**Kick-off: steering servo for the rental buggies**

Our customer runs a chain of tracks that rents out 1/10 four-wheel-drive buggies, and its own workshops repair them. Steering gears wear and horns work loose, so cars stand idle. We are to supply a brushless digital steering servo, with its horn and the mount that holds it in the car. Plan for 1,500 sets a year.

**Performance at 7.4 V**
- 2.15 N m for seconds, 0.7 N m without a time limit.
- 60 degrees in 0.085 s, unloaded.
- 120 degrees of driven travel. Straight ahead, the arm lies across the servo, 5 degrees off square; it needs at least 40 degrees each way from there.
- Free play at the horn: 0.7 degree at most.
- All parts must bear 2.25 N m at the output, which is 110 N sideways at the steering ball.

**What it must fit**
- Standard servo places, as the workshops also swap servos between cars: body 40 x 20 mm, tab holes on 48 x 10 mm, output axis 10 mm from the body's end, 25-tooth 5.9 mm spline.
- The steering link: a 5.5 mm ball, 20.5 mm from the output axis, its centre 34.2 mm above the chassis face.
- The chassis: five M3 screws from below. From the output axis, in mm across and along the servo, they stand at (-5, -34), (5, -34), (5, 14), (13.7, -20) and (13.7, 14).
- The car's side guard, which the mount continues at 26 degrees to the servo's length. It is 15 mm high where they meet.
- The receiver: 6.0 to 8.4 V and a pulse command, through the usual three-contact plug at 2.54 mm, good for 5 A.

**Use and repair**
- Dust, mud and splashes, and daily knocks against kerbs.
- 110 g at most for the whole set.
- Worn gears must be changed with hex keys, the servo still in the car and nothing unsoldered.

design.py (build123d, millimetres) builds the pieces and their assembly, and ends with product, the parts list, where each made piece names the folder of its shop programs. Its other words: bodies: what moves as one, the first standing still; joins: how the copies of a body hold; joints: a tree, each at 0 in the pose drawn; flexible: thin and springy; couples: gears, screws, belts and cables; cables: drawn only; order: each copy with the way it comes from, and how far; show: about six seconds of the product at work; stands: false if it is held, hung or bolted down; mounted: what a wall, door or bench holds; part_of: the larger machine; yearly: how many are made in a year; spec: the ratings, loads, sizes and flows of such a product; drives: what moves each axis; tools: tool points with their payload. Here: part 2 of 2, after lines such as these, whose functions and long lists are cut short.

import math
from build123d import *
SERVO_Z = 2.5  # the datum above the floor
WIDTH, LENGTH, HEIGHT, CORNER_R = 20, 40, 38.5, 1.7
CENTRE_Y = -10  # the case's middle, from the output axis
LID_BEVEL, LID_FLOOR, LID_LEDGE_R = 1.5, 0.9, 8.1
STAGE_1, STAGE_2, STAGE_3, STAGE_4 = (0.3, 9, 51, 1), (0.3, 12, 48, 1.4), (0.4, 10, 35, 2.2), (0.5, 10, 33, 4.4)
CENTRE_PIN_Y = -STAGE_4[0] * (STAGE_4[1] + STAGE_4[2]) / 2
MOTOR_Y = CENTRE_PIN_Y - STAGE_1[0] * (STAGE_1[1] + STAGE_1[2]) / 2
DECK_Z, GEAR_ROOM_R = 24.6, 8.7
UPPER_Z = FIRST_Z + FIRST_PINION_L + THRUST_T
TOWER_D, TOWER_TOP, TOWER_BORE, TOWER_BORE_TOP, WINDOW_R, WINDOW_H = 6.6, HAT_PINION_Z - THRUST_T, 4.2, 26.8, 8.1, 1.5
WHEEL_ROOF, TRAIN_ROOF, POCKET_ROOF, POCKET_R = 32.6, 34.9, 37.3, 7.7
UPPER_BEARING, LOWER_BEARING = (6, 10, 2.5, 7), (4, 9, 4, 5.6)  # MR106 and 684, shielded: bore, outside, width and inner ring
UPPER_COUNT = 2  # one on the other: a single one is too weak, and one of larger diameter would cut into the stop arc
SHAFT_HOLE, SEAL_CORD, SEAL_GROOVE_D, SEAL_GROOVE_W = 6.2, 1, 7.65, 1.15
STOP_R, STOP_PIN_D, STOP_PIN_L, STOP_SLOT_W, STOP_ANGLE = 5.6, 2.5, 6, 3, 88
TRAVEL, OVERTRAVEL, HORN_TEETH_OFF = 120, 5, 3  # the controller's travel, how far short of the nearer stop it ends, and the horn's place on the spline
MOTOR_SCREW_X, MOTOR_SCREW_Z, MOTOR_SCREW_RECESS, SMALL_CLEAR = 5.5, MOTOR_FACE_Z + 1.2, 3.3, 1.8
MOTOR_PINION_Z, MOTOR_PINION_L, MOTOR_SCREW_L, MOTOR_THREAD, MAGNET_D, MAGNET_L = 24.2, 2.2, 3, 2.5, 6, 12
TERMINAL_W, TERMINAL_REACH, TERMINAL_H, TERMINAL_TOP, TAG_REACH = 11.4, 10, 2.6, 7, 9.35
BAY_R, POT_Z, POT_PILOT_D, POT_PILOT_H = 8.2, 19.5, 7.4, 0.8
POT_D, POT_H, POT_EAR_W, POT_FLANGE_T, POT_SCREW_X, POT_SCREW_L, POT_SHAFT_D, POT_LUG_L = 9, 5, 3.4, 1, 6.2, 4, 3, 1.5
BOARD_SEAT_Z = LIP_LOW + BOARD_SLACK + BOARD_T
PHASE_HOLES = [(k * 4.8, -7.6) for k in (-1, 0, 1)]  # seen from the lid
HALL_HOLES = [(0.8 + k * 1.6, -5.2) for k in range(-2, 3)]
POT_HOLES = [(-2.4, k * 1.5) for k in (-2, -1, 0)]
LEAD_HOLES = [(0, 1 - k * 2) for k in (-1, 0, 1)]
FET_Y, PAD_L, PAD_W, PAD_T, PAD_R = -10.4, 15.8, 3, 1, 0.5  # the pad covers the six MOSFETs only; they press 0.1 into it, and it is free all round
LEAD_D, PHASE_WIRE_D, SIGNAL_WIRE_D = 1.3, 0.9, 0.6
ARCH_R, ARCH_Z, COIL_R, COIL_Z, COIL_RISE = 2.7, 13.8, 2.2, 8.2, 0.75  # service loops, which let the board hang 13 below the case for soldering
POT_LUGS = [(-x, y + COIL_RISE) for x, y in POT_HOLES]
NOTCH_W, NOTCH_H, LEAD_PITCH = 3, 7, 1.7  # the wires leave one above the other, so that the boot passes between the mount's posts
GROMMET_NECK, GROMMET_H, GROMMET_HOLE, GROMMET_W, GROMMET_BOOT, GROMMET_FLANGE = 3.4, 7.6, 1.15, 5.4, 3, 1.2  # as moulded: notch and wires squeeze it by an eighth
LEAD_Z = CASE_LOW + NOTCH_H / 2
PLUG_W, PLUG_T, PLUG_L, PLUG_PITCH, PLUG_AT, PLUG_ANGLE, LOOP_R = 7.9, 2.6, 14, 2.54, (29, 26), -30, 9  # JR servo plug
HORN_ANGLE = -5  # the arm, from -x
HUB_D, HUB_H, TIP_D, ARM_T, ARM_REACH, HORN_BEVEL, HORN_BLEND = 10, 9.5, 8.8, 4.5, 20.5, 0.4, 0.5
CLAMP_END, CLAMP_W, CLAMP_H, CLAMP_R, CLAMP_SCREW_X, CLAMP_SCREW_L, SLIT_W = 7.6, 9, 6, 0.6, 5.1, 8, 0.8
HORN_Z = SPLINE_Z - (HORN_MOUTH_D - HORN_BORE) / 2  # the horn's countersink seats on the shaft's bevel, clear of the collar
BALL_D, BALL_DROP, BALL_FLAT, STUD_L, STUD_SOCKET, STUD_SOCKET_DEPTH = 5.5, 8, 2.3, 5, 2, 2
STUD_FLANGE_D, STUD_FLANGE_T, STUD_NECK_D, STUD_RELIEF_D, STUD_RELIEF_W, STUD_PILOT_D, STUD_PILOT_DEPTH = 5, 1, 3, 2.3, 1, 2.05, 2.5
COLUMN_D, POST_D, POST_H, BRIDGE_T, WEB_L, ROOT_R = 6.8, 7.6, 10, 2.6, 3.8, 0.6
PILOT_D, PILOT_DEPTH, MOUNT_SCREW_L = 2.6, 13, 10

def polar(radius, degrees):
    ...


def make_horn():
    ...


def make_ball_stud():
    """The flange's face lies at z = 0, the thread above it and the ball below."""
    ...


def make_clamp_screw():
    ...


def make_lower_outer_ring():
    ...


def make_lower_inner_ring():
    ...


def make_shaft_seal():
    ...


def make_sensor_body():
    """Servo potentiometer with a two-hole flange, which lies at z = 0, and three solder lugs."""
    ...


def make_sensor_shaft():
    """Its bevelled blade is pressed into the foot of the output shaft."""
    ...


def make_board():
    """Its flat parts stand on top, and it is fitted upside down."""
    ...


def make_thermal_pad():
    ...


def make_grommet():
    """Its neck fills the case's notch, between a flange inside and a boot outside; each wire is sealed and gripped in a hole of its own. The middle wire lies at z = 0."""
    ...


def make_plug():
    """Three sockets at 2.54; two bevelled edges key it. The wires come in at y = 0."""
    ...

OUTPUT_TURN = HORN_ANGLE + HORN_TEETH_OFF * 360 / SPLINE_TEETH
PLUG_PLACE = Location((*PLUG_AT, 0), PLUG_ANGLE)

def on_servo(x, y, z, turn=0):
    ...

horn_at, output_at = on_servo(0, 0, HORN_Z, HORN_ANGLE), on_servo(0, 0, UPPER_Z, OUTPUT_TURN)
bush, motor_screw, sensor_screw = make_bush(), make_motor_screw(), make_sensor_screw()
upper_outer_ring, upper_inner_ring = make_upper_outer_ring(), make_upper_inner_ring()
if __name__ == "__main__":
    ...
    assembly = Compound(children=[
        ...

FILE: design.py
        on_servo(0, MOTOR_Y, TOWER_TOP) * Rot(180, 0, 0) * bush,  # Bush-3
        *[on_servo(0, 0, TRAIN_ROOF + k * UPPER_BEARING[2]) * upper_outer_ring for k in range(UPPER_COUNT)],  # Upper outer ring
        *[on_servo(0, 0, TRAIN_ROOF + k * UPPER_BEARING[2]) * upper_inner_ring for k in range(UPPER_COUNT)],  # Upper inner ring
        on_servo(0, 0, DECK_Z - LOWER_BEARING[2]) * make_lower_outer_ring(),  # Lower outer ring-1
        on_servo(0, 0, DECK_Z - LOWER_BEARING[2]) * make_lower_inner_ring(),  # Lower inner ring-1
        on_servo(0, 0, TRAIN_ROOF + UPPER_COUNT * UPPER_BEARING[2] + SEAL_GROOVE_W - SEAL_CORD / 2) * make_shaft_seal(),  # Shaft seal-1
        on_servo(0, 0, POT_Z) * make_sensor_body(),  # Sensor body-1
        on_servo(0, 0, POT_Z, OUTPUT_TURN) * make_sensor_shaft(),  # Sensor shaft-1
        *[on_servo(side * POT_SCREW_X, 0, POT_Z - POT_FLANGE_T) * Rot(180, 0, 0) * sensor_screw for side in (-1, 1)],  # Sensor screw
        on_servo(0, 0, BOARD_SEAT_Z) * Rot(0, 180, 0) * make_board(),  # Board-1
        on_servo(0, FET_Y, LID_FLOOR) * make_thermal_pad(),  # Thermal pad-1
        on_servo(0, 0, LEAD_Z) * make_grommet(),  # Grommet-1
        PLUG_PLACE * make_plug(),  # Plug-1
        horn_at * make_horn(),  # Horn-1
        horn_at * Pos(-ARM_REACH, 0, 0) * make_ball_stud(),  # Ball stud-1
        horn_at * Pos(CLAMP_SCREW_X, CLAMP_W / 2, HUB_H / 2) * Rot(-90, 0, 0) * make_clamp_screw(),  # Clamp screw-1
    ])


def at(x, y, z):
    """A point of the servo in the product's frame."""
    return [x, y, SERVO_Z + z]


def made(folder, material, finish, **more):
    return {"folder": folder, "material": material, "finish": finish, **more}


def thread(male, d, pitch, x, start, end):
    return {"male": male, "d": d, "pitch": pitch, "from": [x, 0, start], "to": [x, 0, end]}


def copies(name, count):
    return [f"{name}-{k + 1}" for k in range(count)]


def wire(d, colour, *way):
    return {"d": d, "finish": f"{colour} plastic", "through": [["case", point, direction] for point, direction in way]}


def on_board(hole):
    """Where a wire enters the board from the bay."""
    return at(-hole[0], hole[1], BOARD_SEAT_Z)


def motor_wire(d, colour, hole):
    """Up from the motor's tag, over an arch and down to the board."""
    x, y = -hole[0], MOTOR_Y + TAG_REACH
    return wire(d, colour, (at(x, y, TERMINAL_TOP), UP), (at(x, y, ARCH_Z), UP), (at(x, y + ARCH_R, ARCH_Z + ARCH_R), BACK), (at(x, y + 2 * ARCH_R, ARCH_Z), DOWN), (on_board(hole), DOWN))


def sensor_wire(colour, lug, hole):
    """Down from the sensor's lug, once round a coil, and on to the board."""
    coil = [(at(lug[0] + COIL_R - across, lug[1] - COIL_RISE * k / 4, COIL_Z - down), [down, 0, -across]) for k in range(5) for across, down in [polar(COIL_R, 90 * k)]]
    return wire(SIGNAL_WIRE_D, colour, (at(*lug, POT_Z - POT_H - POT_LUG_L), DOWN), *coil, (on_board(hole), DOWN))


def lead_wire(colour, k):
    """From the board through the grommet and the mount's slot, and in a loop behind the servo to the plug."""
    step, wall = k * LEAD_PITCH, CENTRE_Y + LENGTH / 2
    crest, entry = (PLUG_PLACE * Pos(*point) for point in ((-LOOP_R, 2 * LOOP_R - step, PLUG_T), (-k * PLUG_PITCH, 0, PLUG_T / 2)))
    return wire(LEAD_D, colour, (on_board(LEAD_HOLES[k + 1]), UP), (at(0, BAY_R - GROMMET_FLANGE, LEAD_Z + step), BACK), (at(0, wall + POST_D, LEAD_Z + step), BACK),
                (list(crest.position), [*polar(1, PLUG_ANGLE), 0]), (list(entry.position), [*polar(1, PLUG_ANGLE - 90), 0]))


def hinge(name, moves, y, **more):
    return {"name": name, "type": "hinge", "on": "case", "moves": moves, "at": at(0, y, UPPER_Z), "axis": UP, **more}


def put(names, way, travel=20):
    return {"put": names if isinstance(names, list) else [names], "from": way, "travel": travel}


UP, DOWN, BACK = [0, 0, 1], [0, 0, -1], [0, 1, 0]
CASE_METAL, GEAR_STEEL, BLACK = "aluminium 6061-T6", "case-hardening steel 16MnCr5", "#17171a anodised aluminium"
MOTOR = "brushless inner-rotor servo motor 17 x 17 with Hall sensors and a 1.5 D shaft, 7.4 V, 31000 rpm, 11.2 mN m and 5 A stalled"
SENSOR = "servo potentiometer 5k, conductive plastic, 220 degrees, with a plastic blade shaft"
UPPER_BALLS, LOWER_BALLS = "shielded ball bearing MR106ZZ, narrow type, 6 x 10 x 2.5", "BEARING 684"
SWING = [STOP_ANGLE - OVERTRAVEL - OUTPUT_TURN - back for back in (TRAVEL, 0)]
BALL_AT = at(*polar(ARM_REACH, 180 + HORN_ANGLE), HORN_Z - BALL_DROP)

product = {
    "name": "Brushless steering servo with clamping horn and buggy mount",
    "yearly": 1500,
    "pieces": {
        "Mount": made("mount", "PA6-GF30", "#2b2e2f plastic"),
        "Middle case": made("middle_case", CASE_METAL, BLACK),
        "Cover": made("cover", CASE_METAL, BLACK),
        "Lid": made("lid", CASE_METAL, BLACK),
        "Case ring": made("case_ring", "rubber NBR", "black rubber"),
        "Motor pinion": made("motor_pinion", "brass C360", "brass"),
        "First wheel": made("first_wheel", GEAR_STEEL, "steel"),
        "First pinion": made("first_pinion", GEAR_STEEL, "steel"),
        "Hat wheel": made("hat_wheel", GEAR_STEEL, "steel"),
        "Hat pinion": made("hat_pinion", GEAR_STEEL, "steel"),
        "Upper wheel": made("upper_wheel", GEAR_STEEL, "steel"),
        "Upper pinion": made("upper_pinion", GEAR_STEEL, "steel"),
        "Output gear": made("output_gear", GEAR_STEEL, "steel"),
        "Bush": made("bush", "brass C360", "brass"),
        "Board": made("board", "FR4", "green"),
        "Thermal pad": made("thermal_pad", "silicone", "#8fa3d0 rubber"),  # a soft, ceramic-filled gap pad, 3 W/mK and Shore 00 45, with one sticky face
        "Grommet": made("grommet", "rubber NBR", "black rubber"),
        "Horn": made("horn", "aluminium 7075-T6", "#34485a anodised aluminium"),
        "Ball stud": made("ball_stud", "alloy steel 42CrMo4", "blackened steel", threads=[thread(True, 3, 0.5, 0, STUD_RELIEF_W, STUD_L)]),
        "Motor stator": {"bought": MOTOR, "finish": "nickel", "material": "steel", "grams": 13, "threads": [thread(False, 1.6, 0.35, side * MOTOR_SCREW_X, 0, -MOTOR_THREAD) for side in (-1, 1)]},
        "Motor rotor": {"bought": MOTOR, "finish": "steel", "material": "steel", "grams": 3},
        "Sensor body": {"bought": SENSOR, "finish": "black plastic", "material": "PBT-GF30", "grams": 0.8},
        "Sensor shaft": {"bought": SENSOR, "finish": "black plastic", "material": "acetal (POM)", "grams": 0.1},
        "Upper outer ring": {"bought": UPPER_BALLS, "finish": "steel", "material": "bearing steel 100Cr6", "grams": 0.4},
        "Upper inner ring": {"bought": UPPER_BALLS, "finish": "steel", "material": "bearing steel 100Cr6", "grams": 0.2},
        "Lower outer ring": {"bought": LOWER_BALLS},
        "Lower inner ring": {"bought": LOWER_BALLS},
        "Centre pin": {"bought": "hardened and ground pin 2 x 15.8, needle roller DIN 5402 G2", "finish": "steel", "material": "hardened steel"},
        "Stop pin": {"bought": "slotted spring pin ISO 8752 2.5 x 6, heavy duty, 4.38 kN", "finish": "steel", "material": "spring steel", "flexible": True},
        "Shim": {"bought": "shim washer 2 x 3 x 0.2, stainless steel", "finish": "steel", "material": "stainless steel 304"},
        "Shaft seal": {"bought": "ORING 6x1", "material": "rubber NBR"},
        "Cover screw": {"bought": "ISO4762 M2x10", "finish": "stainless steel"},
        "Lid screw": {"bought": "ISO4762 M2x8", "finish": "stainless steel"},
        "Motor screw": {"bought": "ISO4762 M1.6x3"},
        "Sensor screw": {"bought": "ISO4762 M1.6x4"},
        "Clamp screw": {"bought": "ISO4762 M3x8", "finish": "blackened steel"},
        "Mount screw": {"bought": "button head socket screw M3 x 10, thread-forming", "finish": "blackened steel", "material": "steel", "threads": [thread(True, 3, -0.5, 0, 0, -MOUNT_SCREW_L)]},
        "Washer": {"bought": "washer 3.2 x 7.5 x 0.5, steel", "finish": "blackened steel", "material": "steel"},
        "Plug": {"bought": "JR servo plug, 3 contacts at 2.54, 5 A peak", "finish": "black plastic", "material": "PA6", "grams": 0.5},
    },
    "bodies": {
        "case": ["Mount-1", "Middle case-1"],
        "horn": ["Output gear-1", "Stop pin-1", *copies("Upper inner ring", UPPER_COUNT), "Lower inner ring-1", "Sensor shaft-1", "Horn-1", "Ball stud-1", "Clamp screw-1"],
        "upper gear": ["Upper wheel-1", "Upper pinion-1"],
        "hat gear": ["Hat wheel-1", "Hat pinion-1"],
        "first gear": ["First wheel-1", "First pinion-1"],
        "rotor": ["Motor rotor-1", "Motor pinion-1"],
    },
    "joins": [
        *[[f"{gear} pinion-1", f"{gear} wheel-1", "press"] for gear in ("First", "Hat", "Upper")],
        ["Motor pinion-1", "Motor rotor-1", "glue"],  # the flat carries the torque, and retaining compound keeps the pinion on
        ["Stop pin-1", "Output gear-1", "press"],
        ["Sensor shaft-1", "Output gear-1", "press"],
        *[[name, "Cover-1", "press"] for name in (*copies("Bush", 2), *copies("Upper outer ring", UPPER_COUNT))],
        *[[name, "Middle case-1", "press"] for name in ("Bush-3", "Lower outer ring-1")],
        ["Thermal pad-1", "Lid-1", "glue"],  # by its sticky face
        ["Horn-1", "Output gear-1", "clamp"],
        # Ball stud, clamp screw, motor screws and sensor screws go in with thread locker, and the gears with grease; neither is listed
    ],
    "joints": [
        hinge("output", "horn", 0, range=SWING),  # the controller's travel, which is programmed to lie within the stop pin's 176 degrees
        hinge("upper gear", "upper gear", CENTRE_PIN_Y),
        hinge("hat gear", "hat gear", MOTOR_Y),
        hinge("first gear", "first gear", CENTRE_PIN_Y),
        hinge("rotor", "rotor", MOTOR_Y),
    ],
    "couples": [
        {"follows": "upper gear", "drive": "output", "ratio": -STAGE_4[2] / STAGE_4[1], "between": ["Upper pinion-1", "Output gear-1"]},
        {"follows": "hat gear", "drive": "upper gear", "ratio": -STAGE_3[2] / STAGE_3[1], "between": ["Hat pinion-1", "Upper wheel-1"]},
        {"follows": "first gear", "drive": "hat gear", "ratio": -STAGE_2[2] / STAGE_2[1], "between": ["First pinion-1", "Hat wheel-1"]},
        {"follows": "rotor", "drive": "first gear", "ratio": -STAGE_1[2] / STAGE_1[1], "between": ["Motor pinion-1", "First wheel-1"]},
    ],
    # The peak is for seconds only. From the measured current and temperature, firmware cuts a lasting stall back to the rated torque (1.6 A, 4 W, 50 K at the case); it is left out
    "drives": [{"joint": "output", "by": ["Motor stator-1", "Motor rotor-1"], "rated": 0.7, "peak": 2.15, "speed": 705, "brake": False}],
    "tools": [{"on": "Ball stud-1", "at": BALL_AT, "payload_kg": 3.4}],
    # Rails. Battery: 6.0 to 8.4 V from the receiver, 4.7 A at most, by the plug and the red and brown leads to J1; C1 carries its ripple, and D1 clamps the braking spikes.
    #        Bridge: the battery rail behind shunt R9; it feeds the MOSFETs and their gate drivers.
    #        Logic: 3.3 V, 30 mA, from regulator U2; it feeds controller U1, current amplifier U6, the Hall sensors and the potentiometer.
    # Motor: MOSFETs Q1 to Q6, gate drivers U3 to U5, three phase wires from J2. Hall sensors: five wires from J3 to U1's inputs.
    # Protection: U6 reads the shunt, and U1's comparator ends each pulse at 4.7 A; U1 also reads the supply (R10, R11) and a thermistor under the motor (R13).
    # Potentiometer: three wires from J4 to U1's converter. Command pulse: the orange lead, by J1 to U1's timer.
    # There is no brake and no stop button: the receiver's switch cuts the supply.
    "cables": [
        *[lead_wire(colour, k) for k, colour in zip((-1, 0, 1), ("brown", "red", "orange"))],  # the lead is about 300 long and is drawn short
        *[motor_wire(PHASE_WIRE_D, colour, hole) for colour, hole in zip(("blue", "yellow", "red"), PHASE_HOLES)],
        *[motor_wire(SIGNAL_WIRE_D, colour, hole) for colour, hole in zip(("black", "white", "green", "blue", "red"), HALL_HOLES)],
        *[sensor_wire(*ends) for ends in zip(("black", "white", "red"), POT_LUGS, POT_HOLES)],
    ],
    "order": [
        {"group": "first gear", "steps": [{"put": ["First pinion-1"]}, put("First wheel-1", DOWN)]},
        {"group": "hat gear", "steps": [{"put": ["Hat wheel-1"]}, put("Hat pinion-1", UP)]},
        {"group": "upper gear", "steps": [{"put": ["Upper pinion-1"]}, put("Upper wheel-1", UP)]},
        {"group": "output", "steps": [{"put": ["Output gear-1"]}, put("Stop pin-1", UP)]},
        {"group": "motor", "steps": [{"put": ["Motor stator-1", "Motor rotor-1"]}, put("Motor pinion-1", UP)]},
        {"group": "cover", "steps": [{"put": ["Cover-1"]}, put("Shaft seal-1", DOWN), *[put([f"Upper outer ring-{k}", f"Upper inner ring-{k}"], DOWN) for k in range(UPPER_COUNT, 0, -1)], put(copies("Bush", 2), DOWN)]},
        {"group": "horn", "steps": [{"put": ["Horn-1"]}, put("Ball stud-1", DOWN)]},
        {"group": "lid", "steps": [{"put": ["Lid-1"]}, put("Thermal pad-1", UP)]},
        {"group": "servo", "steps": [
            {"put": ["Middle case-1"]},
            put(["Lower outer ring-1", "Lower inner ring-1"], UP),
            put("Bush-3", UP),
            put(["Sensor body-1", "Sensor shaft-1"], DOWN, 30),
            put(copies("Sensor screw", 2), DOWN, 30),
            put("@motor", DOWN, 30),
            put(copies("Motor screw", 2), UP),
            {"put": ["@first gear"], "path": [[0, 3, 0], [0, 0, 15]]},
            put("Centre pin-1", UP),  # it is pushed in by hand, and pulls out again for a change of gears
            put("Shim-1", UP),
            put("@output", UP),  # on to the sensor's blade, which is set to mid-travel in plain view
            put("@hat gear", UP),
            put("@upper gear", UP),
            put("Case ring-1", UP),
            put("@cover", UP),
            put(copies("Cover screw", 4), UP),
            put("Grommet-1", DOWN),
            put("Board-1", DOWN),  # its wires are soldered and clipped while it hangs outside, and then fold into the bay
            put("Case ring-2", DOWN),
            put("@lid", DOWN),
            put(copies("Lid screw", 4), DOWN),
        ]},
        {"put": ["Mount-1"]},
        {"put": ["@servo"], "from": UP, "travel": 40},
        put(copies("Washer", 4), UP),
        put(copies("Mount screw", 4), UP),
        put("@horn", UP),
        put("Clamp screw-1", [*polar(1, 90 + HORN_ANGLE), 0]),
        put("Plug-1", UP),  # it hangs on the lead, to which it is crimped before the board goes in
    ],
    "show": [
        {"move": {"output": SWING[1]}, "seconds": 1.2},
        {"move": {"output": SWING[0]}, "seconds": 2},
        {"move": {"output": 30}, "seconds": 1.2},
        {"move": {"output": -30}, "seconds": 0.9},
        {"move": {"output": 0}, "seconds": 0.7},
    ],
    "stands": False,
    "mounted": ["Mount-1"],  # by five of the buggy's own screws, from under its chassis
    "part_of": "1/10 four-wheel-drive buggy",
    # The mass is an estimate: servo 76 g, horn 6 g, mount and screws 18 g
    "spec": {"grams": 100, "volts": 7.4, "loads": [{"joint": "output", "newton_metres": 2.25}, {"on": "Ball stud-1", "newtons": 110, "way": [*polar(1, 90 + HORN_ANGLE), 0], "at": BALL_AT}]},
}
